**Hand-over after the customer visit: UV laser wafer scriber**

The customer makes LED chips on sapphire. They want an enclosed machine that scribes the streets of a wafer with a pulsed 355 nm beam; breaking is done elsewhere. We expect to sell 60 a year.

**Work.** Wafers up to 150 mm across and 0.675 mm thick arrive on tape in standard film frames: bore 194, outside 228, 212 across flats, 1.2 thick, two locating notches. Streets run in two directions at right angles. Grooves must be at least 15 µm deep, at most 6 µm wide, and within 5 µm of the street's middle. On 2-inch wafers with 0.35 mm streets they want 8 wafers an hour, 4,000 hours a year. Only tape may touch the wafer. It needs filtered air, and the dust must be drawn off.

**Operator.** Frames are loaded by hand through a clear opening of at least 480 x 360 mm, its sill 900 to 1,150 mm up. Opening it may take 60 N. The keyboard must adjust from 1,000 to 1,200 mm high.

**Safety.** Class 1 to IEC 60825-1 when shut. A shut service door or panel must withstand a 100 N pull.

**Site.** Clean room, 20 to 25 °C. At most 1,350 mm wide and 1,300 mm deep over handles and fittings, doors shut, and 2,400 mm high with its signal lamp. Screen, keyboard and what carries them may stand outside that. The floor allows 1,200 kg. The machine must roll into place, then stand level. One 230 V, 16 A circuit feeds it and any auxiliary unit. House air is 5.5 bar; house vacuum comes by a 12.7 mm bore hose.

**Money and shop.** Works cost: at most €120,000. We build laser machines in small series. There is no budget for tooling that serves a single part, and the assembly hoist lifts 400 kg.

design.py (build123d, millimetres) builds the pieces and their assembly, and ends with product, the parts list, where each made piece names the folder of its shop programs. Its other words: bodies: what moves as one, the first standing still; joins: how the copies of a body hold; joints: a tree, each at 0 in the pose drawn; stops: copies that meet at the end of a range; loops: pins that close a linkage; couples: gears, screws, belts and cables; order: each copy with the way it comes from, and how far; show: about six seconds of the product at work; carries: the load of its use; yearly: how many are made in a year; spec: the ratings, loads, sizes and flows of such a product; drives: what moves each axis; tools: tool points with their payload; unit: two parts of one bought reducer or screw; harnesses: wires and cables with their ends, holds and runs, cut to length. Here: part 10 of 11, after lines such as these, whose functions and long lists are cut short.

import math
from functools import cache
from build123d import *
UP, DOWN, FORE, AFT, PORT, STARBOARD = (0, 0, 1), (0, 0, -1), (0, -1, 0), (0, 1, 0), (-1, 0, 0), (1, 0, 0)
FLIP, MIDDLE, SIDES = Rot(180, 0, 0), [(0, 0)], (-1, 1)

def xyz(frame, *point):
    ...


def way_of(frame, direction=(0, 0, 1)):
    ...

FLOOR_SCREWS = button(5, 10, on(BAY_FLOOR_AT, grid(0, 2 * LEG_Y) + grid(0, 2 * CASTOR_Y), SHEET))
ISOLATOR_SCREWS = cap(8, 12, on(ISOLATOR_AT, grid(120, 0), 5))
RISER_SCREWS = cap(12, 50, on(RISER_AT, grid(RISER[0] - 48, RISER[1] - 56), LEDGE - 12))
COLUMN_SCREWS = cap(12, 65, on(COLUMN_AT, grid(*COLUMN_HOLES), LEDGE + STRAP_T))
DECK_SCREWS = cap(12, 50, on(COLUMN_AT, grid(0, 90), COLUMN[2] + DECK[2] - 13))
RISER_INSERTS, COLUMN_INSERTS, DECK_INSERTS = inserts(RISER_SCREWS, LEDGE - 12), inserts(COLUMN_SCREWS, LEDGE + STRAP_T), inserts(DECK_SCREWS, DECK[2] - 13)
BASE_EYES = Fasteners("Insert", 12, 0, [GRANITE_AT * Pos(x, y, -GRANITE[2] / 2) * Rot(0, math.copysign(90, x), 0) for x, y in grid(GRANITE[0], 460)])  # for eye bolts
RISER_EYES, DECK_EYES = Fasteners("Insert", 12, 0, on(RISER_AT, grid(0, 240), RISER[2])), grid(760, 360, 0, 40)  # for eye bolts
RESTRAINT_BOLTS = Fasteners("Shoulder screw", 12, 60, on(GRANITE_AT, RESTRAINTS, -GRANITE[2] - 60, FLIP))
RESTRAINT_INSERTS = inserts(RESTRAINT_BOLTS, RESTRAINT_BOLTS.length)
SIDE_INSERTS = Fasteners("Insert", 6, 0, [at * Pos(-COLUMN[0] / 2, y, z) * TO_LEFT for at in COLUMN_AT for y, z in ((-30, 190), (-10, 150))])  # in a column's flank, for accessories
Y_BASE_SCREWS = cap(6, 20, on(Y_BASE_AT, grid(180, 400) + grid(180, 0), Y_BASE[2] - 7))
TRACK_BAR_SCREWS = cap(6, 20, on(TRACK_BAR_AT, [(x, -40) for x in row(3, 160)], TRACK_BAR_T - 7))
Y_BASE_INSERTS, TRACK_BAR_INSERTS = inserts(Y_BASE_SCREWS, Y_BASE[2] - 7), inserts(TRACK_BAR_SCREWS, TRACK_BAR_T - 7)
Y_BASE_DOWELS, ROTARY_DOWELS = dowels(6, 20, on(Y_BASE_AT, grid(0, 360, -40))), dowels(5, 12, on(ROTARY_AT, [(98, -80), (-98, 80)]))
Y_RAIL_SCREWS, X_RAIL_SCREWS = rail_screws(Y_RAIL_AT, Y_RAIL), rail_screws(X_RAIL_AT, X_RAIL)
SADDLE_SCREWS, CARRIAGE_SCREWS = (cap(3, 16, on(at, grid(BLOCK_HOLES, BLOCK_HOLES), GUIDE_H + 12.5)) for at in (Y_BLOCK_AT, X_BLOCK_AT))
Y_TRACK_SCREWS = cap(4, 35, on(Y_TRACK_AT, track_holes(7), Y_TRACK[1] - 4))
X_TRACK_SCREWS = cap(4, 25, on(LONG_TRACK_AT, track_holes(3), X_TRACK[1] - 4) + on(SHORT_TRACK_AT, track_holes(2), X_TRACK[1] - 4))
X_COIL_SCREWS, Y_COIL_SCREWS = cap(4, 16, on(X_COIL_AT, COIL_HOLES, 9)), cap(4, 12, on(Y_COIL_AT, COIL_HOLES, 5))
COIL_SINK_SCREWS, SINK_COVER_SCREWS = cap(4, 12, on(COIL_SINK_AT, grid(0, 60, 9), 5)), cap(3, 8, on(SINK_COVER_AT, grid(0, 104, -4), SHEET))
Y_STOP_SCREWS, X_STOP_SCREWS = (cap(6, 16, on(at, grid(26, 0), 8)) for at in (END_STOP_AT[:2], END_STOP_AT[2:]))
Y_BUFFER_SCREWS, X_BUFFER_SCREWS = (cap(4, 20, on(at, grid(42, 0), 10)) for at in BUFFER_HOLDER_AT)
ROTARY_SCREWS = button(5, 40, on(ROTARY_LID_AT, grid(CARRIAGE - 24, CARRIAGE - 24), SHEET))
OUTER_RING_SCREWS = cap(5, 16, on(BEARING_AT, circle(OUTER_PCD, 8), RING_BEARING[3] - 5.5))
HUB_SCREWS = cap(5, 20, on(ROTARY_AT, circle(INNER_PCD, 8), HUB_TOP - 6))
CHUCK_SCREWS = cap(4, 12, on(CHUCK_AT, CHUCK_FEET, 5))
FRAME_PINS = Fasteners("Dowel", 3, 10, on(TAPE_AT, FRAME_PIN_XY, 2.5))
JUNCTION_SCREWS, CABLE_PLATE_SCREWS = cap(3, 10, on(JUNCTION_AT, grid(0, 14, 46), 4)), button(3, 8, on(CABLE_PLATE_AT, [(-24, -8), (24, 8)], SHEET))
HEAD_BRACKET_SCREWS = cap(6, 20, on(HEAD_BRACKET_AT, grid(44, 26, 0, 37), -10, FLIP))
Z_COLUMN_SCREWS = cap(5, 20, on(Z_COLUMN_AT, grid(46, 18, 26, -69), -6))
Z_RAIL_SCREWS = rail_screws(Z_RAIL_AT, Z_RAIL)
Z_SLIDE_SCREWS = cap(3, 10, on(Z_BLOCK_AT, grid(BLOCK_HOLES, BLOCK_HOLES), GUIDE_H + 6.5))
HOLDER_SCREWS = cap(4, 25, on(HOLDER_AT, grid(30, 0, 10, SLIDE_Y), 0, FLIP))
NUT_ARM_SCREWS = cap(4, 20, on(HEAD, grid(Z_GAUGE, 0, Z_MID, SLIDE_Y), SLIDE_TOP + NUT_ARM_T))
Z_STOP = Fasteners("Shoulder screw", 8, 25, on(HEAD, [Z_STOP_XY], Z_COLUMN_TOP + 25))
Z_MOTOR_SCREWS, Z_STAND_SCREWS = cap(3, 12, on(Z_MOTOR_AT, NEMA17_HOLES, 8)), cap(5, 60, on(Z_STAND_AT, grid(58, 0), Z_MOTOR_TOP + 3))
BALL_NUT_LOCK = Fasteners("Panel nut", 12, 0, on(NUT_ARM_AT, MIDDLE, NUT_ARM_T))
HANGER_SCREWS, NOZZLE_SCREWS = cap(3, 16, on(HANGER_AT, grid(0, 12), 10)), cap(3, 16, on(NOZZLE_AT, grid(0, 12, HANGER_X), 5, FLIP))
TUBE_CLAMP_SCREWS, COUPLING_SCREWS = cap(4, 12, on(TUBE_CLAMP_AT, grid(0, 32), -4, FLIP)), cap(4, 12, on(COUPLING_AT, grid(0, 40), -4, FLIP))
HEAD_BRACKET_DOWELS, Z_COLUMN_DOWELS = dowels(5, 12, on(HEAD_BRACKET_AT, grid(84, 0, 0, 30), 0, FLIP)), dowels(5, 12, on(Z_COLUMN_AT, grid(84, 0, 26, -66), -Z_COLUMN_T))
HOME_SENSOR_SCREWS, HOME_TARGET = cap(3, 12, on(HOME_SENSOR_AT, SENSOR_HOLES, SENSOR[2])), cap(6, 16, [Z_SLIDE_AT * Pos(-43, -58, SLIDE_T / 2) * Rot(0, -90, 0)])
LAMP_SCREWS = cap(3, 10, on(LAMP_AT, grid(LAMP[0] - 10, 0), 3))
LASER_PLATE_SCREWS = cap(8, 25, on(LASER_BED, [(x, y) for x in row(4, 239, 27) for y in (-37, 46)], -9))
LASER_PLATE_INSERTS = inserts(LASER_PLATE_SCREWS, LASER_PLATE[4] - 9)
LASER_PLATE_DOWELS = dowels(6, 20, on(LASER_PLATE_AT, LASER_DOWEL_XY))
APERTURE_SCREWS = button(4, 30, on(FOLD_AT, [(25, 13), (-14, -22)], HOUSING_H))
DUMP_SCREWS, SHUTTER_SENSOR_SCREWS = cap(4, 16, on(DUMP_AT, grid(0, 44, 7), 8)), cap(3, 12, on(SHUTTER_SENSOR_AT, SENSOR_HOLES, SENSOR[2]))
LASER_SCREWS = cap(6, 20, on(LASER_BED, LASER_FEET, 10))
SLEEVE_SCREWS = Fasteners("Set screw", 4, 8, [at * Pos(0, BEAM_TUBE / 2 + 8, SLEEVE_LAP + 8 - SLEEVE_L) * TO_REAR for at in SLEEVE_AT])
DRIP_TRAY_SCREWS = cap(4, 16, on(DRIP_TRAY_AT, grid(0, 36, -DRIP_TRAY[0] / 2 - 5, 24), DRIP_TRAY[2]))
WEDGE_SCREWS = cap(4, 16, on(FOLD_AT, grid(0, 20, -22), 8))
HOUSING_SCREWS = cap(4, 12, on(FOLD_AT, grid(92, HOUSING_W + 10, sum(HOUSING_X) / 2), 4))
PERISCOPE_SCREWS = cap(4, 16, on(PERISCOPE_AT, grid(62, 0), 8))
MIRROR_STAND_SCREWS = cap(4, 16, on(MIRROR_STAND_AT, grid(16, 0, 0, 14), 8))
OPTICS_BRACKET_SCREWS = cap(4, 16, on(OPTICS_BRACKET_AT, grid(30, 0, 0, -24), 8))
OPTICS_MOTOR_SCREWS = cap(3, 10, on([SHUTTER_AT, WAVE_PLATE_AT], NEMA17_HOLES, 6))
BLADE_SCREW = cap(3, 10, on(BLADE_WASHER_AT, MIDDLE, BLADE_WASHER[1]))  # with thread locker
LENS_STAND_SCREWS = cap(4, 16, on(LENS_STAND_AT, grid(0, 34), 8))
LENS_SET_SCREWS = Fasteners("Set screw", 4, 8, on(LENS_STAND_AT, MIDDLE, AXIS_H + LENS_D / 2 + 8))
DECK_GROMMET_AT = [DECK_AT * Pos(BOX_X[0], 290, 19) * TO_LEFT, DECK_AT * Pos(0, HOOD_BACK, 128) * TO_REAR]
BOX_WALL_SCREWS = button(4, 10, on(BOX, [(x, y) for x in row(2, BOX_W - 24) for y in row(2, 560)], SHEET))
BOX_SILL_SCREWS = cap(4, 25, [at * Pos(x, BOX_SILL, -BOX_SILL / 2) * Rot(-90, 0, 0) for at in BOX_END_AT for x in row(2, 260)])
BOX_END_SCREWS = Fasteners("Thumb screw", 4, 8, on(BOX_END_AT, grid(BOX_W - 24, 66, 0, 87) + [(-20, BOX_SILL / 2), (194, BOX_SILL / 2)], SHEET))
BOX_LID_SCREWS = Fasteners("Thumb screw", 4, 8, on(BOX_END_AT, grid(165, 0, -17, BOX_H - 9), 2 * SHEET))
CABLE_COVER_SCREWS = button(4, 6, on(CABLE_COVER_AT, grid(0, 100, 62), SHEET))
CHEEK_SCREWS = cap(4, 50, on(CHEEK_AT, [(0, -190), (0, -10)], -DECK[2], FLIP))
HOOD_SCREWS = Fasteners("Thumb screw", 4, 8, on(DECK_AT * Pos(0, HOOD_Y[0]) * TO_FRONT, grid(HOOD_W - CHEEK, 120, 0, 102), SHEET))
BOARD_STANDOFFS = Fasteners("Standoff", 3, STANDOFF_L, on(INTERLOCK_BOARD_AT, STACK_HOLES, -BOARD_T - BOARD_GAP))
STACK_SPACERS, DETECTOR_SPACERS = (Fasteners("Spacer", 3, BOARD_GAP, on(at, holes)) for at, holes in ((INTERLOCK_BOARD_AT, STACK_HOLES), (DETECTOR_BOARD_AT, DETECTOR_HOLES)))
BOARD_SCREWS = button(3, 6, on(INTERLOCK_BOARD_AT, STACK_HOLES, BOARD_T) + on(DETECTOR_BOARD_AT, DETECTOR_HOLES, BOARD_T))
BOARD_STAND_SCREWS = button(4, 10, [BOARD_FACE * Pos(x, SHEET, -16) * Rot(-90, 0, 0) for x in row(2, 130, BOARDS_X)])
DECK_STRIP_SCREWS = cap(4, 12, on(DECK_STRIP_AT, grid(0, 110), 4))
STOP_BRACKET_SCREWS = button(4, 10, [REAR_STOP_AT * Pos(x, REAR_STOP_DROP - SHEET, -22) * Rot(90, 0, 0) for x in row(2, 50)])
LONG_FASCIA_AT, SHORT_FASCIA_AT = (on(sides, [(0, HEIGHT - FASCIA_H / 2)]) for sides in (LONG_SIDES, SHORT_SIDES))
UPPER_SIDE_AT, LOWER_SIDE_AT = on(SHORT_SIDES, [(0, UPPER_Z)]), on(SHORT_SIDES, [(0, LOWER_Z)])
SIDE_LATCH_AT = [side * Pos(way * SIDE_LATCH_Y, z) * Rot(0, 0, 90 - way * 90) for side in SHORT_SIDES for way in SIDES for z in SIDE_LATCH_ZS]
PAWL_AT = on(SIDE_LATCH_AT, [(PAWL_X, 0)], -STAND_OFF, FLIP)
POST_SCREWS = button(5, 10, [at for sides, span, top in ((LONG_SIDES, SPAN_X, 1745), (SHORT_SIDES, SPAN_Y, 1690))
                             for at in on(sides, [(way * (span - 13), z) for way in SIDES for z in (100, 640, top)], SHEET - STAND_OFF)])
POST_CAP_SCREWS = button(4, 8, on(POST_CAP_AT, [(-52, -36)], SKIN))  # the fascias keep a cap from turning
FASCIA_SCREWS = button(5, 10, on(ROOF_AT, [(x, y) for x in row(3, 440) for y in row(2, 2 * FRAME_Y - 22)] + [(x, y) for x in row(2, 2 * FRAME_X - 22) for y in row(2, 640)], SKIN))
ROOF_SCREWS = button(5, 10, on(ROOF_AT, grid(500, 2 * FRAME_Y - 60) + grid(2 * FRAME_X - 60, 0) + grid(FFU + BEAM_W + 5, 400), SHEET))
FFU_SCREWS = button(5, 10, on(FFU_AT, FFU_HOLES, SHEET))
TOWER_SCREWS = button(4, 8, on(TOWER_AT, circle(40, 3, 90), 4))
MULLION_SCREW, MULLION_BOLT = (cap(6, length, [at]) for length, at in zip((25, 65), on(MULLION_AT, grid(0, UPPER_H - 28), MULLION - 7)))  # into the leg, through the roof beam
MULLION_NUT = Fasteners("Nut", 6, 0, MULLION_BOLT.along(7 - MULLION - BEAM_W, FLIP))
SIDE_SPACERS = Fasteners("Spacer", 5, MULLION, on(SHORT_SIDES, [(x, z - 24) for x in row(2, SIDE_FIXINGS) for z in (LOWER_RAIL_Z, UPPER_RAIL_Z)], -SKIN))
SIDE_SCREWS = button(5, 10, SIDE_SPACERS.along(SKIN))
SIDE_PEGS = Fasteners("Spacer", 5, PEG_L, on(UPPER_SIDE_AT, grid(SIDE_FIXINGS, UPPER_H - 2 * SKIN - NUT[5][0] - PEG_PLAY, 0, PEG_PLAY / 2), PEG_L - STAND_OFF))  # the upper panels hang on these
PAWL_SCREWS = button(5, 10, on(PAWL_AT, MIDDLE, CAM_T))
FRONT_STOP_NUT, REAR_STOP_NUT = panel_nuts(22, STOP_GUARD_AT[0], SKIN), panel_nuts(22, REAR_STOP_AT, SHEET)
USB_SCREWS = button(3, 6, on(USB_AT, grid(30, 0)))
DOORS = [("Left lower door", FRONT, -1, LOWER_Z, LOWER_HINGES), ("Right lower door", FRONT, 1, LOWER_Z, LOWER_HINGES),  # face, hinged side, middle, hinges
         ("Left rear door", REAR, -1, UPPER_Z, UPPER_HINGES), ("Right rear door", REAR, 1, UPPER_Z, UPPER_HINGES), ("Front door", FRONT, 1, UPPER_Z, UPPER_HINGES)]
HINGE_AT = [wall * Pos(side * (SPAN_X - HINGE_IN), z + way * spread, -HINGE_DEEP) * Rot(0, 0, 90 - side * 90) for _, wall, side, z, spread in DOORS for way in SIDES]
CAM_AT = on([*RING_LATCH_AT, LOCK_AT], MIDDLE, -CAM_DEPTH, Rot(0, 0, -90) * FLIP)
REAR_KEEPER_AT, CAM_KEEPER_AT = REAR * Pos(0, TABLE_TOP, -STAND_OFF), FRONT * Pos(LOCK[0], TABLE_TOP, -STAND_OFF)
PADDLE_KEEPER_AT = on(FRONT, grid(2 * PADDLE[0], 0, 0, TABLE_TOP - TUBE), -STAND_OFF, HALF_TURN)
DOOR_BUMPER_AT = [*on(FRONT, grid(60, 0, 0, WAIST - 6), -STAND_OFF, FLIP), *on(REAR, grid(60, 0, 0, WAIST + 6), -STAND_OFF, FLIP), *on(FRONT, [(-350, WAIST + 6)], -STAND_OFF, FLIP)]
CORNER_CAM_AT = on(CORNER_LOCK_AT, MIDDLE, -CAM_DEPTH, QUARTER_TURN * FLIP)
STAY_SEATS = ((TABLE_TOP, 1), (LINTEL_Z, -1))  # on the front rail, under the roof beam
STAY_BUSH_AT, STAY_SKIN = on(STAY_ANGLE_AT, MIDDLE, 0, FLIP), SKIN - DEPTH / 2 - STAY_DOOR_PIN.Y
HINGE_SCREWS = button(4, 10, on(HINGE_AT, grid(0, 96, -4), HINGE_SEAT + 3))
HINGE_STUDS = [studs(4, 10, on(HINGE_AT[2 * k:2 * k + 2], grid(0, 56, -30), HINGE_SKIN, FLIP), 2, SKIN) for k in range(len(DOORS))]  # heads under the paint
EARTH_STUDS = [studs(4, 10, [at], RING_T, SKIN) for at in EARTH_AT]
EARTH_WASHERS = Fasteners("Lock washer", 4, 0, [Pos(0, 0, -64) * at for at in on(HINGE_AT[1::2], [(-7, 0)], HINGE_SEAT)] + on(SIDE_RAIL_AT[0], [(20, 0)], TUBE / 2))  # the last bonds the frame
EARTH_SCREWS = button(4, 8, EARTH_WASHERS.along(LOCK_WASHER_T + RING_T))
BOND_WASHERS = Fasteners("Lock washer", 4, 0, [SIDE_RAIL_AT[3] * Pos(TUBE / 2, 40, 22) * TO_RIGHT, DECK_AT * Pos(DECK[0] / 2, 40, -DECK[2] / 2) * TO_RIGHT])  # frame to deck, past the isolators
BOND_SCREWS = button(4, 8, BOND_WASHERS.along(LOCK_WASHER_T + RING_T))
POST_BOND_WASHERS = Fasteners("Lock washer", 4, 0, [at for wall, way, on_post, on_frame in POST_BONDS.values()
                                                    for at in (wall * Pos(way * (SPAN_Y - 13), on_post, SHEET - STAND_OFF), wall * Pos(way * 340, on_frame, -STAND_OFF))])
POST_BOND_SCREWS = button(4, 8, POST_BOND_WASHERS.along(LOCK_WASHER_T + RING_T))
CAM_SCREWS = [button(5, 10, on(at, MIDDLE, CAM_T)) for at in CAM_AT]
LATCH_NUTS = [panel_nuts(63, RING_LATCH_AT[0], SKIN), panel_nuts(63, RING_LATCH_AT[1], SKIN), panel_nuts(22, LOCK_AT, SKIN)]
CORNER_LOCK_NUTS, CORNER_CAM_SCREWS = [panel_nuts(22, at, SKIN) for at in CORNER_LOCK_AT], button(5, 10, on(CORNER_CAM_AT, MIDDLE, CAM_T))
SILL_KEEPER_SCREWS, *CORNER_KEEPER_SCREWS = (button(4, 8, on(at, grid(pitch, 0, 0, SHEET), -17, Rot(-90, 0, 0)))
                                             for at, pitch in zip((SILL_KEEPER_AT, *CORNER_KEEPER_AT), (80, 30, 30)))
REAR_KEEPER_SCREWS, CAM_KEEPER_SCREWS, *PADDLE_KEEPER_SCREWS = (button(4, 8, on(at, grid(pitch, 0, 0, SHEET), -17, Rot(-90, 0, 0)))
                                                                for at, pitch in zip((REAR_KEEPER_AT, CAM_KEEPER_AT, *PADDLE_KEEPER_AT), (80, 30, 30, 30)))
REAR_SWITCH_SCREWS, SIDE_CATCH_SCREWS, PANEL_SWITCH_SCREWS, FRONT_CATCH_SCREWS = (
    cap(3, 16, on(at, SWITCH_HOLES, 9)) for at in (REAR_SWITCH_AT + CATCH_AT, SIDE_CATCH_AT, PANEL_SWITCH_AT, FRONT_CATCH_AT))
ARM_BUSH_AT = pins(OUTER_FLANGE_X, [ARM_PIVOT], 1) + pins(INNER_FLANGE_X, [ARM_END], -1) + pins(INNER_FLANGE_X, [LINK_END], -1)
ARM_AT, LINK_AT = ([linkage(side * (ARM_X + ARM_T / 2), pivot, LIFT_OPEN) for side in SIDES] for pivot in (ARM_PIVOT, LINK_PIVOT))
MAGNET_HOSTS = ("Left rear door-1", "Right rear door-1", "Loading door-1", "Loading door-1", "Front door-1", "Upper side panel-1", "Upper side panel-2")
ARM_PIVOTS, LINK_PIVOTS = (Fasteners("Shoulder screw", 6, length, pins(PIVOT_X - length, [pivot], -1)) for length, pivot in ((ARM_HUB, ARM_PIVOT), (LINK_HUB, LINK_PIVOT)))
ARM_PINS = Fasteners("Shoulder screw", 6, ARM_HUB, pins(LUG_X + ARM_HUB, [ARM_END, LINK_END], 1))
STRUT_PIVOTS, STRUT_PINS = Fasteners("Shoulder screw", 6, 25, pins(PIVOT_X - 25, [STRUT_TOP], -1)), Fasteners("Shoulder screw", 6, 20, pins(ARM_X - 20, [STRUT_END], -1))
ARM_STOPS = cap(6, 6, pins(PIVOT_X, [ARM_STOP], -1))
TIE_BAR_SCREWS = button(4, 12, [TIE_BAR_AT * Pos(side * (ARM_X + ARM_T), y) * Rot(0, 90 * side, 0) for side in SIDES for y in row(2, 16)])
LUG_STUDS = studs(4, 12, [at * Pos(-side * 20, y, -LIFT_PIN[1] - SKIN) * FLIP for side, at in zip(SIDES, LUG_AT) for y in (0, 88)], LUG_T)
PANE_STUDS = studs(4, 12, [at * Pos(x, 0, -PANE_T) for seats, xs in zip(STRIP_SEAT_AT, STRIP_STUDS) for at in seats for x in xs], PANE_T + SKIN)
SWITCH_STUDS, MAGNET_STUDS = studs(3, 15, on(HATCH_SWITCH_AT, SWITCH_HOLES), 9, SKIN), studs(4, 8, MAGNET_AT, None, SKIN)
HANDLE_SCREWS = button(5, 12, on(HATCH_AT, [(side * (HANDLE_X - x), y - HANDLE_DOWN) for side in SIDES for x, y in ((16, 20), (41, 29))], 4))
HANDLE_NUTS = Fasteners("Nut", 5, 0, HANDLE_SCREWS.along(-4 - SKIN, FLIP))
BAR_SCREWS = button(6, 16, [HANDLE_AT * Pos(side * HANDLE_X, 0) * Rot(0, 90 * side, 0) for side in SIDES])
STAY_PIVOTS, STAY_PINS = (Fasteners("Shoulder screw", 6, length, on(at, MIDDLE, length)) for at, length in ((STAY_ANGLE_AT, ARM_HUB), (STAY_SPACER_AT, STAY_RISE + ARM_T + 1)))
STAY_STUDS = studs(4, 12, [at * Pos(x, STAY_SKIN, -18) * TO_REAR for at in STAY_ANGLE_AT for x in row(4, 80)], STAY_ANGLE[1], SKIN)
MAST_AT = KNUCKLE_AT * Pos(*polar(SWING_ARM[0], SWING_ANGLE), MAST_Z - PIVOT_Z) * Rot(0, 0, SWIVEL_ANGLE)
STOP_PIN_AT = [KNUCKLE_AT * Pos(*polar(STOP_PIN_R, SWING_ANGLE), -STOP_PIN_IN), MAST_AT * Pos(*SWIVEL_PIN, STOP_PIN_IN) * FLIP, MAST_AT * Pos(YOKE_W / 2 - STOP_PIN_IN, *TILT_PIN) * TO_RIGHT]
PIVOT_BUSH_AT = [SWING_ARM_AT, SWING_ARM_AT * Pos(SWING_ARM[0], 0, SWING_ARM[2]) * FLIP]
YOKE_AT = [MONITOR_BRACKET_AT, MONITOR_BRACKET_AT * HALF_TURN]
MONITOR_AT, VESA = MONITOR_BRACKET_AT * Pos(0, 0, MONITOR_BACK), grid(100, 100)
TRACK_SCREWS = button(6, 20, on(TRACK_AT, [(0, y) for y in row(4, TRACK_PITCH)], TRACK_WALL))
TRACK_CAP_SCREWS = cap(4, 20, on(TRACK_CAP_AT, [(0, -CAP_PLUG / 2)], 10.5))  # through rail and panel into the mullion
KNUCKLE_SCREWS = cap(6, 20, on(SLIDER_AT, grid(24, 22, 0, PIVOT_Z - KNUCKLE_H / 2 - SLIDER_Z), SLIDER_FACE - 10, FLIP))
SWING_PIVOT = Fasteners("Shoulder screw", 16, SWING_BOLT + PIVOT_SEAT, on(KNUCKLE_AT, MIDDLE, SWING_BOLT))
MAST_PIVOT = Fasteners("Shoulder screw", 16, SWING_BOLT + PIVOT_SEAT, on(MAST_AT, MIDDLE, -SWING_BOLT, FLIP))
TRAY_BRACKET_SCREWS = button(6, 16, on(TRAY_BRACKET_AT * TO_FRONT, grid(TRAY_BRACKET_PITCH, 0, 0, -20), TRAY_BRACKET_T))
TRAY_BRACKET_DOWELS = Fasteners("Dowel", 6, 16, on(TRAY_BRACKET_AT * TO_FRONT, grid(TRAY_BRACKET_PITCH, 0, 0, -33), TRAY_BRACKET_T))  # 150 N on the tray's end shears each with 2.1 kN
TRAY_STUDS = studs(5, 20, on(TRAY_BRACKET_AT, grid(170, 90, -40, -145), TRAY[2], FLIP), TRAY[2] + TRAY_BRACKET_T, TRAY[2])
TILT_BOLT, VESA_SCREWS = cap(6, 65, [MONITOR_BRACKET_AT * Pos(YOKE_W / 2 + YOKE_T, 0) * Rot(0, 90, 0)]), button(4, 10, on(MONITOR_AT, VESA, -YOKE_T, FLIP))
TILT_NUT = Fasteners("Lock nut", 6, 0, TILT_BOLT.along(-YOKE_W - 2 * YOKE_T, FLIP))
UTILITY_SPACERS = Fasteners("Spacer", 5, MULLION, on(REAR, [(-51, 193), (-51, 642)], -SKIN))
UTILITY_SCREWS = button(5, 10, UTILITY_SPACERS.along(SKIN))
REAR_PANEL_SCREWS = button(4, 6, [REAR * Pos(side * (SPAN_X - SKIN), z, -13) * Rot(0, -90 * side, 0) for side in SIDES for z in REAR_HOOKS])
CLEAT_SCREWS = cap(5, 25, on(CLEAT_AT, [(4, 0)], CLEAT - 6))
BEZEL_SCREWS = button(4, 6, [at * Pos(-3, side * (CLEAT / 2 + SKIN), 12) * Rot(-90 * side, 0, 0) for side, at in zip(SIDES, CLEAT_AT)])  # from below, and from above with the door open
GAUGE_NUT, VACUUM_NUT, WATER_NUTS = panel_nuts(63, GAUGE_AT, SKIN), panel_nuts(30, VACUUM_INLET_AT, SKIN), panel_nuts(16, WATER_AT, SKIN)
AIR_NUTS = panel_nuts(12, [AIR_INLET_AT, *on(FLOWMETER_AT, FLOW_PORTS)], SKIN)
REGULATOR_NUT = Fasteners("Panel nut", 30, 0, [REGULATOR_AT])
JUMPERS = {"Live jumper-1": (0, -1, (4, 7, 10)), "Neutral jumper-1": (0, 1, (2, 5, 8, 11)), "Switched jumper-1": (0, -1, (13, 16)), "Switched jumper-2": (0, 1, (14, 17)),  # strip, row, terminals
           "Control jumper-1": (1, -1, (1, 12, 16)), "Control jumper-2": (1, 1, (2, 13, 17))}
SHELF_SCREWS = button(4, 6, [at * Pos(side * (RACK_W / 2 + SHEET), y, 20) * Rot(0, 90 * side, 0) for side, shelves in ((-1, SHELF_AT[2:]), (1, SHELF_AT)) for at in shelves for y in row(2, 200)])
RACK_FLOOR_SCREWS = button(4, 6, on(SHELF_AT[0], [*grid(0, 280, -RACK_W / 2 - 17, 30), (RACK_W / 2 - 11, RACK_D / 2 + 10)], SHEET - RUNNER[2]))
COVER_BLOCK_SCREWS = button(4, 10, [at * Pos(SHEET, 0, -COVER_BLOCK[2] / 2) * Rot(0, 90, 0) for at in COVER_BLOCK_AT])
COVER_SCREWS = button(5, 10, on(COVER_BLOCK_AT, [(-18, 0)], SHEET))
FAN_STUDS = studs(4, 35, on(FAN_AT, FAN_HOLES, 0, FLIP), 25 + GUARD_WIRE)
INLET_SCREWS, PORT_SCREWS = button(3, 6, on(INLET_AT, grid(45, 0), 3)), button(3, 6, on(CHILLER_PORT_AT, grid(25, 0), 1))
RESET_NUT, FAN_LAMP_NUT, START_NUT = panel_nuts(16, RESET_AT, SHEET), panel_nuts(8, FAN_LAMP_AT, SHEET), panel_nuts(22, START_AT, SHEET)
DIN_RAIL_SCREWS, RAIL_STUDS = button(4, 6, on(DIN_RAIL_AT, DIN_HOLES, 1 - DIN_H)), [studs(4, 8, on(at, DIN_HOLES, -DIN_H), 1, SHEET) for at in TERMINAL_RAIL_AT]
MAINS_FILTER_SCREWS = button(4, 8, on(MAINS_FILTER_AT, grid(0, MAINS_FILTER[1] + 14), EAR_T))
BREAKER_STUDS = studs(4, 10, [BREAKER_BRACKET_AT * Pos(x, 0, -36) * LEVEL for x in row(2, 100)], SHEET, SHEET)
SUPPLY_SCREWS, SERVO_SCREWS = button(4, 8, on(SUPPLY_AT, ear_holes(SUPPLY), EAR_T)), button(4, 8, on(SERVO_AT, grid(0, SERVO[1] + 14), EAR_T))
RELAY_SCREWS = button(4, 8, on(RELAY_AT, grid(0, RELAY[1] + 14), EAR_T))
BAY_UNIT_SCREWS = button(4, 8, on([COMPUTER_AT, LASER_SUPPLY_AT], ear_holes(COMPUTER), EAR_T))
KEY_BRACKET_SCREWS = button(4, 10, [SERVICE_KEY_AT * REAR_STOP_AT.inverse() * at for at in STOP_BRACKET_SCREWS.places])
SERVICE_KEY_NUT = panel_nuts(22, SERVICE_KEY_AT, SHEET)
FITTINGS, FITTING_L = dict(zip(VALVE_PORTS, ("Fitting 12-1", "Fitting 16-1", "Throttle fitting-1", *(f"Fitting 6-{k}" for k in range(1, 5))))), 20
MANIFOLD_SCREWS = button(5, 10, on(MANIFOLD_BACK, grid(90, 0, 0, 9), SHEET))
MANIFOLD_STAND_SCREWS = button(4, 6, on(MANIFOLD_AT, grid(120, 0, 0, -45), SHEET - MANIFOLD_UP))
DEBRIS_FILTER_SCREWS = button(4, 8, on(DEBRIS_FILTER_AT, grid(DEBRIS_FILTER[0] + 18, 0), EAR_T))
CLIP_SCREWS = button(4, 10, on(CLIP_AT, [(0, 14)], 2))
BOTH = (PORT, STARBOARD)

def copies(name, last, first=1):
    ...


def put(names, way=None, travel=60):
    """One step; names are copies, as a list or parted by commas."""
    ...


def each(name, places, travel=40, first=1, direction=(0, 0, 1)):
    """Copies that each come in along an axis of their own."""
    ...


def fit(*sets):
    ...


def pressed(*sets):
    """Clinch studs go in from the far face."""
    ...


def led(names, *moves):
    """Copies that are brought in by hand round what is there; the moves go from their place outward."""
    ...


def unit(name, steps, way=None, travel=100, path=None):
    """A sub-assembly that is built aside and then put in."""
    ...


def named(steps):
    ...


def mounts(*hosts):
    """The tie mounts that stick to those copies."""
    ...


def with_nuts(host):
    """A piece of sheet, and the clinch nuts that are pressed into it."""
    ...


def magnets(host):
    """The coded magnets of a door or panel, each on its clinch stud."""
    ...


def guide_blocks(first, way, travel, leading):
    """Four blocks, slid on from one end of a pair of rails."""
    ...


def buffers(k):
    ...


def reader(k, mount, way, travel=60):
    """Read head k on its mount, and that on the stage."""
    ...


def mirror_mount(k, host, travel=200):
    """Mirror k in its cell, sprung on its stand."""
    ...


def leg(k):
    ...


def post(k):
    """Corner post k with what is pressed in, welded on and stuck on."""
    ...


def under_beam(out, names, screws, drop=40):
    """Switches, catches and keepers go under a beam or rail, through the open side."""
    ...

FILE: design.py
TABLE_FRAME = (
    leg(3) + put("Lower rail-1, Front rail-1", STARBOARD) + unit("front right leg", leg(4), STARBOARD) + put(copies("Side rail", 4), AFT) + put(copies("Castor rail", 2), DOWN, 100) + put(copies("Foot plate", 8, 5), DOWN)
    + unit("rear left leg", leg(2), AFT) + unit("rear right leg", leg(1), AFT) + put("Lower rail-2, Rear rail-1", AFT, 100) + put("Table plate-1", UP)
    + [step for k in range(1, 5) for step in unit(f"foot {k}", put(f"Levelling foot-{k}") + put(f"Foot nut-{k}", UP, 100), DOWN) + put(f"Castor fork-{k}, Castor wheel-{k}", DOWN)]
    + led("Bay floor-1", (0, 0, 4), (0, -1000, 0)) + fit(FLOOR_SCREWS) + put(copies("Isolator", 4), UP) + fit(ISOLATOR_SCREWS) + mounts("Side rail-4")
    + led(named(mounts("Side rail-3")), (100, 0, 0), (0, 0, -150), (0, -700, 0)) + led(named(mounts("Front rail-1")), (0, 30, 0), (0, 0, -150), (0, -300, 0)))
STONEWORK = (
    unit("granite", put("Granite base-1") + fit(RISER_INSERTS, COLUMN_INSERTS, LASER_PLATE_INSERTS, LASER_PLATE_DOWELS, BASE_EYES, RESTRAINT_INSERTS), UP) + led(RESTRAINT_BOLTS.names, (0, 0, -200), (0, -700, 0))
    + unit("riser", put("Granite riser-1") + fit(Y_BASE_INSERTS, TRACK_BAR_INSERTS, Y_BASE_DOWELS, RISER_EYES), UP) + put(copies("Granite column", 4), UP) + put(copies("Column strap", 8), UP)
    + fit(DECK_INSERTS, SIDE_INSERTS, RISER_SCREWS, COLUMN_SCREWS) + mounts("Granite base-1"))

Y_FIXED = (
    put("Y base-1, Track bar-1", UP, 300) + fit(Y_BASE_SCREWS, TRACK_BAR_SCREWS) + put("Y guide rail-1, Y guide rail-2, Stop block-1, Stop block-2", UP, 300) + put("Linear scale-1", STARBOARD)
    + fit(Y_RAIL_SCREWS, Y_STOP_SCREWS) + put("Y magnet track-1, Y motor coil-1", UP, 300) + fit(Y_TRACK_SCREWS))
Y_MOVING = (
    guide_blocks(1, AFT, 320, 0) + unit("saddle", put("Saddle-1") + buffers(0) + put("Linear scale-2", FORE) + fit(Y_BUFFER_SCREWS), UP, 300) + fit(SADDLE_SCREWS) + reader(0, "Read head angle-1", STARBOARD)
    + put("X guide rail-1, X guide rail-2, Stop block-3, Stop block-4, Coil heat sink-1, X track extension-1", UP, 300)
    + put("X magnet track-1, X motor coil-1", STARBOARD, 300) + fit(X_RAIL_SCREWS, X_STOP_SCREWS, COIL_SINK_SCREWS, Y_COIL_SCREWS, X_TRACK_SCREWS) + put("Stage grommet-3", PORT)
    + put("Heat sink cover-1", UP) + fit(SINK_COVER_SCREWS))
X_MOVING = (
    guide_blocks(5, STARBOARD, 240, 1) + unit("carriage", put("X carriage-1") + buffers(1) + fit(X_BUFFER_SCREWS), UP, 250)
    + fit(CARRIAGE_SCREWS, X_COIL_SCREWS, ROTARY_DOWELS) + reader(1, "Read head angle-2", FORE) + reader(2, "Read head block-1", UP, 200) + put("Rotary housing-1", UP, 200)
    + put("Junction box-1, Cable plate-1", AFT, 100) + fit(JUNCTION_SCREWS, CABLE_PLATE_SCREWS) + put(copies("Stage grommet", 2), AFT)
    + put("Table bearing outer ring-1, Table bearing inner ring-1", UP, 200) + fit(OUTER_RING_SCREWS) + put("Torque motor stator-1, Torque motor rotor-1", UP, 200)
    + put("Rotary lid-1", UP, 200) + fit(ROTARY_SCREWS))
TURNING = (
    unit("hub", put("Rotary hub-1") + put("Encoder disc-1, Stop pin-1", DOWN), UP, 200) + fit(HUB_SCREWS) + put(copies("Chuck shim", 3), UP, 200)
    + unit("chuck", put("Chuck-1") + put(["Porous plate-1", *copies("Frame magnet", 4)], UP) + fit(FRAME_PINS) + put("Hose barb-1", PORT), UP, 200) + fit(CHUCK_SCREWS)
    + unit("mounted wafer", put("Dicing tape-1") + put("Film frame-1, Wafer-1", UP), UP, 200))

LASER = (
    put("Laser plate-1", UP, 350) + fit(LASER_PLATE_SCREWS) + mirror_mount(4, "Mirror wedge-1", 350) + fit(WEDGE_SCREWS)
    + unit("mirror housing", put("Mirror housing-1") + put("Beam port-1", PORT) + put("Purge elbow-1", AFT) + put("Aperture plate-1", DOWN, 90) + fit(APERTURE_SCREWS), UP, 350)
    + unit("laser", put("Laser head-1") + put("Beam sleeve-2", STARBOARD), path=[[-12, 0, 0], [0, 0, 350]]) + put("Drip tray-1", PORT) + put("Leak sensor-1", UP)
    + fit(HOUSING_SCREWS, LASER_SCREWS, DRIP_TRAY_SCREWS) + put("Beam tube-1", UP, 350) + put("Beam sleeve-1", UP))
Z_FIXED = (
    put("Head bracket-1") + fit(Z_COLUMN_DOWELS) + put("Z column-1", FORE) + fit(Z_COLUMN_SCREWS) + put(copies("Z guide rail", 2), FORE) + put("Proximity switch-1", PORT)
    + fit(Z_RAIL_SCREWS, HOME_SENSOR_SCREWS))
Z_SLIDE = (
    guide_blocks(9, UP, 170, 0) + put("Z slide-1", FORE) + fit(Z_SLIDE_SCREWS, HOME_TARGET)
    + unit("objectives", put("Objective holder-1") + put("UV objective-1, Parfocal extender-1, Nozzle hanger-1", DOWN) + put("Viewing objective-1", DOWN) + fit(HANGER_SCREWS)
           + unit("nozzle", put("Debris nozzle-1") + put("Hose barb-2, Extraction barb-1, Extraction barb-2", AFT) + put("Cover glass-1", UP) + put("Nozzle seal-1", UP), DOWN) + fit(NOZZLE_SCREWS), DOWN) + fit(HOLDER_SCREWS))
Z_TOP = put("Nut arm-1", UP) + fit(NUT_ARM_SCREWS, BALL_NUT_LOCK)
BLADE = put("Shutter blade-1", FORE, 20) + put("Blade washer-1", FORE, 20) + fit(BLADE_SCREW)

OPTICS = (
    unit("deck", put("Optics deck-1") + fit(HEAD_BRACKET_DOWELS) + unit("focus slide", Z_FIXED + Z_SLIDE, DOWN, 160)
         + put(["Chamber lamp-1", "Tube clamp-1", "Extraction coupling-1", "Stop bracket-1", *copies("Cable clip", 3)], DOWN) + mounts("Optics deck-1")
         + fit(LAMP_SCREWS, CLIP_SCREWS, HEAD_BRACKET_SCREWS, TUBE_CLAMP_SCREWS, COUPLING_SCREWS, STOP_BRACKET_SCREWS)
         + put("Stop guard-2", AFT, 120) + put("Stop button-2", AFT, 150) + fit(REAR_STOP_NUT)
         + unit("focus drive", put("Z motor stand-1") + put("Z motor case-1, Z ball screw-1, Z ball nut-1", DOWN, 150) + fit(Z_MOTOR_SCREWS), UP, 150) + fit(Z_STAND_SCREWS) + Z_TOP + fit(Z_STOP)
         + [step for k in range(3) for step in mirror_mount(k, f"Periscope block-{k + 1}")] + fit(PERISCOPE_SCREWS)
         + unit("camera cheek", put("Camera cheek-1") + mounts("Camera cheek-1"), UP, 200) + put("Beam cheek-1", UP, 200) + fit(CHEEK_SCREWS), UP, 200)
    + fit(DECK_SCREWS, SLEEVE_SCREWS, BOND_WASHERS, BOND_SCREWS) + put("Head hood-1", UP, 220) + fit(HOOD_SCREWS) + mirror_mount(3, "Mirror stand-1") + put("Lens stand-1, Lens stand-2, Deck strip-1, Deck strip-2", UP, 200)
    + unit("board stand", put("Board stand-1") + put(BOARD_STANDOFFS.names, FORE), UP, 200)
    + fit(MIRROR_STAND_SCREWS, LENS_STAND_SCREWS, DECK_STRIP_SCREWS, BOARD_STAND_SCREWS) + put("Beam expander-1", FORE, 60)
    + put("Tube lens-1", PORT, 130) + put("Camera-1", PORT) + fit(LENS_SET_SCREWS) + put(copies("Optics bracket", 2), UP, 200) + fit(OPTICS_BRACKET_SCREWS)
    + put("Shutter solenoid-1, Shutter shaft-1", AFT, 170) + put("Wave plate motor-1, Wave plate cell-1", AFT, 30) + put("Wave plate-1", FORE, 20) + fit(OPTICS_MOTOR_SCREWS) + BLADE
    + unit("beam dump", put("Beam dump-1") + put("Proximity switch-2", PORT) + fit(SHUTTER_SENSOR_SCREWS), STARBOARD) + fit(DUMP_SCREWS)
    + unit("outer wall", with_nuts("Optics box outer wall-1"), STARBOARD, 60) + unit("inner wall", with_nuts("Optics box inner wall-1"), UP, 200) + put(copies("Optics box sill", 2), UP, 200)
    + fit(BOX_WALL_SCREWS, BOX_SILL_SCREWS) + each("Deck grommet", DECK_GROMMET_AT) + unit("rear box end", with_nuts("Optics box end-1"), AFT, 40) + unit("front box end", with_nuts("Optics box end-2"), FORE, 40)
    + fit(BOX_END_SCREWS) + put("Optics box lid-1", UP) + put("Port cap-1", UP) + put("Cable cover-1", AFT, 170) + fit(BOX_LID_SCREWS, CABLE_COVER_SCREWS)
    + fit(DETECTOR_SPACERS) + put("Detector board-1", UP) + put("IO board-1", AFT) + fit(STACK_SPACERS) + put("Interlock board-1", AFT) + fit(BOARD_SCREWS))

POWER_MODULE = (
    put("Power shelf-1") + pressed(BREAKER_STUDS, RAIL_STUDS[0]) + put("Power face-1", AFT)
    + unit("breakers", with_nuts("Breaker bracket-1") + put("DIN rail-1", AFT) + fit(DIN_RAIL_SCREWS) + put("Main breaker-1, Main toggle-1", AFT)
           + put("Branch breaker-1, Branch toggle-1", AFT) + put("Branch breaker-2, Branch toggle-2", AFT), path=[[0, -22, 0], [0, 0, 150]]) + fit(BREAKER_STUDS[1])
    + put(["Chiller outlet-1", "Service outlet-1", "Interlock socket-1", "Mains inlet-1", "Chiller port-1", "Reset button-1", "Fan lamp-1", *copies("Pilot lamp", 6)], AFT)
    + fit(INLET_SCREWS, PORT_SCREWS, RESET_NUT, FAN_LAMP_NUT) + put("Logic supply-1, Motor supply-1, Mains filter-1, DIN rail-2", UP, 150)
    + fit(SUPPLY_SCREWS, MAINS_FILTER_SCREWS, RAIL_STUDS[0][1]) + mounts("Motor supply-1", "Logic supply-1") + put("Contactor-1", UP) + put("Terminal strip-1", UP) + put(list(JUMPERS)[:4], UP))
DRIVE_MODULE = (
    put("Drive shelf-1") + put("Fan face-1", AFT) + fit(FAN_STUDS[0]) + put(copies("Fan guard", 5), FORE) + put(copies("Rack fan", 5), FORE)
    + fit(FAN_STUDS[1]) + put(copies("Axis drive", 5), UP, 100) + fit(SERVO_SCREWS) + put("Edge guard-1", FORE))
CONTROL_MODULE = put("Control shelf-1") + pressed(RAIL_STUDS[1]) + put("Safety relay-1, DIN rail-3", UP) + fit(RELAY_SCREWS, RAIL_STUDS[1][1]) + put("Edge guard-2", FORE) + put("Terminal strip-2", UP) + put(list(JUMPERS)[4:], UP)
VALVE_STEPS = (
    put("Valve manifold-1") + put("Gallery plug-1", PORT) + put("Air regulator-1", STARBOARD) + put(FITTINGS.values(), AFT) + put(copies("Solenoid valve", 3), UP)
    + put("Manifold stand-1, Vacuum switch-1", FORE) + fit(MANIFOLD_SCREWS))
ELECTRICS = (
    put("Stop bracket-2", FORE) + fit(KEY_BRACKET_SCREWS) + put("Service key switch-1", FORE) + fit(SERVICE_KEY_NUT)
    + unit("rack", put("Rack case-1") + put("Rack foot-1", STARBOARD) + put(copies("Drawer guide", 6), AFT, 420)
         + unit("power module", POWER_MODULE, AFT, 420) + unit("drive module", DRIVE_MODULE, AFT, 420) + unit("control module", CONTROL_MODULE, AFT, 420)
         + put(copies("Cover block", 4), AFT) + fit(SHELF_SCREWS, COVER_BLOCK_SCREWS) + unit("controller cover", put("Controller cover-1") + put("Start button-1", AFT) + fit(START_NUT), AFT) + fit(COVER_SCREWS), AFT, 450)
    + fit(RACK_FLOOR_SCREWS) + led("Edge guard-3", (0, -40, 0), (0, 0, -60), (0, -700, 0)) + put("Computer-1, Laser supply-1", FORE, 560) + mounts("Computer-1", "Laser supply-1")
    + unit("valves", VALVE_STEPS, AFT, 350) + led("Debris filter-1", (0, 0, 10), (0, 350, 0)) + fit(BAY_UNIT_SCREWS)
    + led(MANIFOLD_STAND_SCREWS.names + DEBRIS_FILTER_SCREWS.names, (0, 0, 270), (0, 500, 0)))

SERVICES = (
    put("Services panel-1") + put("Vacuum gauge-1, Gauge dial-1, Gauge needle-1, Gauge glass-1", AFT) + put("Air inlet-1, Vacuum inlet-1, Water coupling-1, Water coupling-2, Network socket-1", AFT)
    + [step for k in (1, 2) for step in put(f"Flowmeter-{k}, Flowmeter float-{k}, Flowmeter plug-{k}, Flowmeter knob-{k}", AFT)] + put("Vacuum regulator-1", FORE, 80)
    + fit(GAUGE_NUT, VACUUM_NUT, WATER_NUTS, AIR_NUTS, REGULATOR_NUT) + put("Regulator knob-1", AFT))
ENCLOSURE = (
    [step for k in range(1, 5) for step in post(k)]
    + unit("roof frame", put("Front roof beam-1") + put("Short roof beam-1, Short roof beam-2, Cross beam-1, Cross beam-2", AFT) + put("Rear roof beam-1", AFT)
           + mounts("Front roof beam-1", "Rear roof beam-1", "Short roof beam-1", "Cross beam-1"), UP, 150)
    + fit(POST_SCREWS) + put("Door switch-1, Door switch-2, Door catch-1, Door catch-2", AFT) + put("Mullion-1", FORE) + fit(REAR_SWITCH_SCREWS, MULLION_SCREW, MULLION_BOLT, MULLION_NUT)
    + under_beam(FORE, ["Door switch-5", "Door catch-7"], PANEL_SWITCH_SCREWS.names[:2] + FRONT_CATCH_SCREWS.names)
    + under_beam(PORT, ["Door switch-6", *copies("Door catch", 4, 3)], PANEL_SWITCH_SCREWS.names[2:4] + SIDE_CATCH_SCREWS.names[:4])
    + under_beam(STARBOARD, ["Door switch-7", *copies("Door catch", 6, 5)], PANEL_SWITCH_SCREWS.names[4:] + SIDE_CATCH_SCREWS.names[4:])
    + under_beam(AFT, ["Cam keeper-2"], CORNER_KEEPER_SCREWS[0].names, 70) + under_beam(FORE, ["Cam keeper-3"], CORNER_KEEPER_SCREWS[1].names, 70)
    + under_beam(FORE, ["Sill keeper-1"], SILL_KEEPER_SCREWS.names, 70)
    + put(copies("Post cap", 4), UP) + each("Long fascia", LONG_FASCIA_AT, 60) + each("Side fascia", SHORT_FASCIA_AT, 60) + fit(POST_CAP_SCREWS, FASCIA_SCREWS)
    + put(copies("Bezel cleat", 2), AFT) + fit(CLEAT_SCREWS, SIDE_SPACERS, SIDE_PEGS, UTILITY_SPACERS, REAR_PANEL_SCREWS, EARTH_WASHERS, EARTH_SCREWS, POST_BOND_WASHERS, POST_BOND_SCREWS)
    + unit("bezel", put("Rack bezel-1") + put("Bezel liner-1", FORE) + put("Bezel liner-2", FORE), AFT) + fit(BEZEL_SCREWS)
    + unit("services", SERVICES, AFT) + fit(UTILITY_SCREWS) + put("Mains plug-1", AFT, 80) + each("Bumper", DOOR_BUMPER_AT, direction=DOWN)
    + unit("control panel", put("Control panel-1") + put("Stop guard-1, Cable bushing-1", FORE) + put("Stop button-1", FORE, 90) + put("USB socket-1", AFT) + fit(FRONT_STOP_NUT, USB_SCREWS)
           + mounts("Control panel-1") + put("Light seal-2", STARBOARD), FORE))

HATCH_STEPS = (
    put("Loading door-1") + fit(PANE_STUDS[0], LUG_STUDS[0]) + put("Window-1, Left door lug-1, Right door lug-1", AFT)
    + put(copies("Level window strip", 2) + copies("Upright window strip", 2), AFT) + fit(PANE_STUDS[1], LUG_STUDS[1])
    + put("Left handle bracket-1, Right handle bracket-1", FORE) + fit(HANDLE_SCREWS, HANDLE_NUTS) + put("Handle bar-1", FORE) + fit(BAR_SCREWS) + magnets("Loading door-1"))
ARM_STEPS = put("Tie bar-1") + put("Lift arm-1", PORT) + put("Lift arm-2", STARBOARD) + fit(TIE_BAR_SCREWS) + each("Arm bush", ARM_BUSH_AT[:4], 20)
LINK_STEPS = [put(f"Lift link-{k + 1}") + put(f"Link bush-{k + 1}", BOTH[k]) + put(f"Arm bush-{k + 5}", BOTH[1 - k]) for k in (0, 1)]
LIFT_STEPS = (
    unit("lift arms", ARM_STEPS, way_of(ARM_AT[0], FORE), 220)
    + [step for k, steps in enumerate(LINK_STEPS) for step in unit(f"lift link {k + 1}", steps, way_of(ARM_AT[0], FORE), 150)] + fit(ARM_PIVOTS, LINK_PIVOTS)
    + [step for k in (1, 2) for step in put(f"Gas spring barrel-{k}, Gas spring rod-{k}", BOTH[2 - k])] + fit(STRUT_PIVOTS, STRUT_PINS) + unit("loading door", HATCH_STEPS, FORE)
    + [step for k, side in enumerate(SIDES) for step in led(ARM_PINS.names[2 * k:2 * k + 2], (side * 14, 0, 0), (0, 12, 0), (side * 80, 0, 0))])


def hinged(k, fittings):
    """Door k with its studs and its fittings."""
    corner_lock = put(f"Lock barrel-{k + 2}, Lock plug-{k + 2}", way_of(DOORS[k][1])) + fit(CORNER_LOCK_NUTS[k])
    return put(f"{DOORS[k][0]}-1") + pressed(HINGE_STUDS[k], EARTH_STUDS[k]) + fit(EARTH_STUDS[k][1]) + corner_lock + fittings


def hung(k, steps):
    """The hinges go on the post, the door on the hinges, and its nuts are fitted through the open side or roof."""
    name, wall = DOORS[k][:2]
    x, y = (-math.copysign(1, v) for v in xyz(HINGE_AT[2 * k])[:2])
    nuts = sorted(zip(HINGE_STUDS[k][1].names, HINGE_STUDS[k][1].places), key=lambda nut: nut[1].position.Z)
    low, high = [n for n, _ in nuts[:2]], [n for n, _ in nuts[2:]]
    hinges = [step for n in (2 * k + 1, 2 * k + 2) for step in put(f"Hinge frame leaf-{n}, Hinge door leaf-{n}", way_of(wall))]
    screws = put(HINGE_SCREWS.names[4 * k:4 * k + 4], way_of(wall))
    rise, out = (DOORS[k][4] * 2, (-x * 300, 0, 0)) if k < 2 else (680, (0, 0, 500))
    return (hinges + screws + unit(name.lower(), steps, way_of(wall), 150) + led(low, (0, y * 10, 0), (x * 30, 0, 0), (0, 0, rise), (0, y * 130, 0), out)
            + led(high, (0, y * 10, 0), (x * 30, 0, 0), (0, y * 130, 0), out))


def quarter_turn(k, names, way):
    return put(names, way) + fit(LATCH_NUTS[k]) + each("Latch cam", CAM_AT[k:k + 1], first=9 + k) + fit(CAM_SCREWS[k])


DOOR_STEPS = [
    *[hinged(k, led(f"Paddle housing-{k + 1}, Paddle-{k + 1}", (0, -22, 0), (0, 0, -10), (0, -60, 0))) for k in (0, 1)],
    *[hinged(2 + k, put(f"Catch strike-{k + 1}", FORE) + magnets(MAGNET_HOSTS[k]) + put("Light seal-1", PORT) * (k == 0)
             + quarter_turn(k, f"Ring latch cup-{k + 1}, Ring latch handle-{k + 1}", AFT)) for k in (0, 1)],
    hinged(4, put("Recess frame-1, Catch strike-7", AFT) + put("Left pivot plate-1, Right pivot plate-1", AFT) + pressed(SWITCH_STUDS) + put(copies("Door switch", 4, 3), AFT, 100)
           + fit(SWITCH_STUDS[1], ARM_STOPS) + put(copies("Bumper", 7, 6), FORE) + quarter_turn(2, "Lock barrel-1, Lock plug-1", FORE) + mounts("Front door-1") + magnets("Front door-1")
           + pressed(STAY_STUDS) + put(copies("Stay angle", 2), AFT) + fit(STAY_STUDS[1]))]
STAY_STEPS = [put(f"Door stay-{k + 1}") + put(f"Arm bush-{len(ARM_BUSH_AT) + k + 1}", way_of(at)) for k, at in enumerate(STAY_BUSH_AT)]
HUNG = (
    put(copies("Stay spacer", 2), FORE)
    + [step for k, (_, way) in enumerate(STAY_SEATS) for step in unit(f"door stay {k + 1}", STAY_STEPS[k], path=[[0, 0, way * 10], [0, -200, 0]]) + led(STAY_PINS.names[k], (0, 0, way * 24), (0, -120, 0))]
    + [step for k, steps in enumerate(DOOR_STEPS) for step in hung(k, steps + LIFT_STEPS * (k == 4))]
    + [step for k, (_, way) in enumerate(STAY_SEATS) for step in led(STAY_PIVOTS.names[k], (0, 0, way * 20), (-110, 0, 0), (0, 200, 0), (600, 0, 0))])


def keeper_set(name, screws, at, slide, z):
    """A keeper is set to its shut latch, through the open side."""
    x, y = (math.copysign(1, v) for v in xyz(at)[:2])
    aside, away = (x * slide, 0, 0), ((0, -y * 250, 0), (x * 800, 0, 0))
    return led(name, aside, (0, 0, z), *away) + led(screws.names, (0, 0, z + math.copysign(20, z)), (0, -y * 12, 0), aside, *away)


def side_panel(k):
    welded_on = [f"Panel stiffener-{k + 1}", *copies("Catch strike", 2 * k + 4, 2 * k + 3)]
    return unit(f"side panel {k + 1}", put(f"Upper side panel-{k + 1}") + put(welded_on, BOTH[1 - k]) + magnets(f"Upper side panel-{k + 1}"), BOTH[k], 40)


def pawl_set(k):
    """A side latch's cam and its screw, through the open roof."""
    x, _, z = xyz(PAWL_AT[k])
    inward = -math.copysign(1, x)
    moves = (inward * 14, 0, 0), (0, 0, 1480 - z), (inward * 100, 0, 0), (0, 0, 400)
    return led(f"Latch cam-{k + 1}", *moves) + led(PAWL_SCREWS.names[k], *moves)


def corner_cam_set(k):
    """The cam of door k's corner lock and its screw go on behind the keeper, through the open side or roof."""
    x, y = (math.copysign(1, v) for v in xyz(CORNER_CAM_AT[k])[:2])
    moves = (0, -y * 104, 0), ((x * 800, 0, 0) if k < 2 else (0, 0, 500))
    return led(f"Latch cam-{k + 12}", *moves) + led(CORNER_CAM_SCREWS.names[k], *moves)


CLOSING = (
    [step for k, at in enumerate(PADDLE_KEEPER_AT) for step in keeper_set(f"Paddle keeper-{k + 1}", PADDLE_KEEPER_SCREWS[k], at, 60, -40)]
    + keeper_set("Rear keeper-1", REAR_KEEPER_SCREWS, REAR_KEEPER_AT, 140, 16) + keeper_set("Cam keeper-1", CAM_KEEPER_SCREWS, CAM_KEEPER_AT, 100, 2)
    + [step for k in range(len(DOORS)) for step in corner_cam_set(k)]
    + each("Lower side panel", LOWER_SIDE_AT) + fit(SIDE_SCREWS) + side_panel(0) + side_panel(1) + each("Side latch", SIDE_LATCH_AT) + [step for k in range(8) for step in pawl_set(k)]
    + unit("roof", with_nuts("Roof-1") + put("Fan filter unit-1", DOWN) + fit(FFU_SCREWS), UP, 260) + put("Tower pole-1, Tower body-1, Green lamp-1, Amber lamp-1, Red lamp-1", UP)
    + fit(ROOF_SCREWS, TOWER_SCREWS))

SLIDER_STEPS = put("Console slider-1") + put("Knuckle-1, Clamp lever-1", FORE) + fit(KNUCKLE_SCREWS) + put("Console stop pin-1, Thrust washer-1", UP, 30)
SWING_STEPS = (
    unit("swing arm", put("Swing arm-1") + each("Pivot bush", PIVOT_BUSH_AT, direction=DOWN), UP, 8) + put("Wave washer-1", UP, 20) + fit(SWING_PIVOT)
    + put("Pivot cap-1, Thrust washer-2", UP, 8) + put("Wave washer-2", DOWN, 20) + mounts("Swing arm-1"))
MONITOR_STEPS = (
    each("Monitor bracket", YOKE_AT, 80) + fit(TILT_BOLT, TILT_NUT) + put("Monitor-1, Screen-1", way_of(MONITOR_AT)) + fit(VESA_SCREWS) + mounts("Monitor-1"))
MAST_STEPS = (
    put("Console mast-1") + put("Console stop pin-2", DOWN) + fit(TRAY_BRACKET_DOWELS) + put("Tray bracket-1", way_of(MAST_AT, FORE)) + fit(TRAY_BRACKET_SCREWS) + put("Tray carrier-1", UP, 30)
    + unit("tray", put("Keyboard tray-1") + pressed(TRAY_STUDS), UP, 30) + fit(TRAY_STUDS[1]) + MONITOR_STEPS + each("Console stop pin", STOP_PIN_AT[2:], first=3))
DESK_STEPS = fit(MAST_PIVOT) + put("Keyboard-1, Mouse pad-1", FORE, 320) + put("Mouse-1", UP)

CONSOLE = (
    put("Console rail-1", FORE) + fit(TRACK_SCREWS) + put("Rail cap-1", FORE) + unit("slider", SLIDER_STEPS, UP, 1000) + put("Rail cap-2", FORE) + fit(TRACK_CAP_SCREWS)
    + SWING_STEPS + unit("mast", MAST_STEPS, UP) + DESK_STEPS)

# ---------------------------------------------------------------- bodies, joins and joints
ROTORS = {"left paddle": ["Paddle-1"], "right paddle": ["Paddle-2"], **{name: [turning, f"Latch cam-{9 + k}", *CAM_SCREWS[k].names] for k, (name, turning) in enumerate(
    (("left ring latch", "Ring latch handle-1"), ("right ring latch", "Ring latch handle-2"), ("lock", "Lock plug-1")))}}
CORNER_ROTORS = {f"{door[0].lower()} corner lock": [f"Lock plug-{k + 2}", f"Latch cam-{k + 12}", CORNER_CAM_SCREWS.names[k]] for k, door in enumerate(DOORS)}
BODIES = {
    "frame": ["Leg-1"],
    "saddle": [n for n in named(Y_MOVING) if n != "X motor coil-1"] + ["Y motor coil-1"],
    "carriage": [n for n in named(X_MOVING) if n not in ("Table bearing inner ring-1", "Torque motor rotor-1")] + ["X motor coil-1"],
    "chuck": named(TURNING) + ["Table bearing inner ring-1", "Torque motor rotor-1"],
    "head": named(Z_SLIDE + Z_TOP) + ["Z ball nut-1"],
    "z screw": ["Z ball screw-1"],
    "shutter": named(BLADE) + ["Shutter shaft-1"],
    "wave plate": ["Wave plate cell-1", "Wave plate-1"],
    **{DOORS[k][0].lower(): [n for n in named(DOOR_STEPS[k]) if n not in rotor] + copies("Hinge door leaf", 2 * k + 2, 2 * k + 1) + HINGE_STUDS[k][1].names
       for k, rotor in enumerate(a + b for a, b in zip(ROTORS.values(), CORNER_ROTORS.values()))},
    **ROTORS,
    **CORNER_ROTORS,
    "lift arms": named(ARM_STEPS) + STRUT_PINS.names,
    "loading door": named(HATCH_STEPS) + ARM_PINS.names,
    **{f"lift link {k + 1}": named(steps) for k, steps in enumerate(LINK_STEPS)},
    **{f"door stay {k + 1}": named(steps) for k, steps in enumerate(STAY_STEPS)},
    **{f"{name.lower()} {k}": [f"{name}-{k}"] for name in ("Gas spring barrel", "Gas spring rod") for k in (1, 2)},
    "slider": named(SLIDER_STEPS) + SWING_PIVOT.names,
    "swing arm": [n for n in named(SWING_STEPS) if n not in SWING_PIVOT.names],
    "console": [n for n in named(MAST_STEPS + DESK_STEPS) if n not in named(MONITOR_STEPS)],
    "monitor": named(MONITOR_STEPS),
}
BODIES["front door"] += ARM_PIVOTS.names + LINK_PIVOTS.names + STRUT_PIVOTS.names + STAY_PIVOTS.names


def joined(host, names, how):
    return [[name, host, how] for name in (names.split(", ") if isinstance(names, str) else names)]


JOINS = [
    # MIG-welded table frame and TIG-welded roof frame
    *joined("Leg-1", "Lower rail-2, Rear rail-1, Side rail-2, Side rail-4", "weld"), *joined("Leg-2", "Lower rail-2, Rear rail-1, Side rail-1, Side rail-3", "weld"),
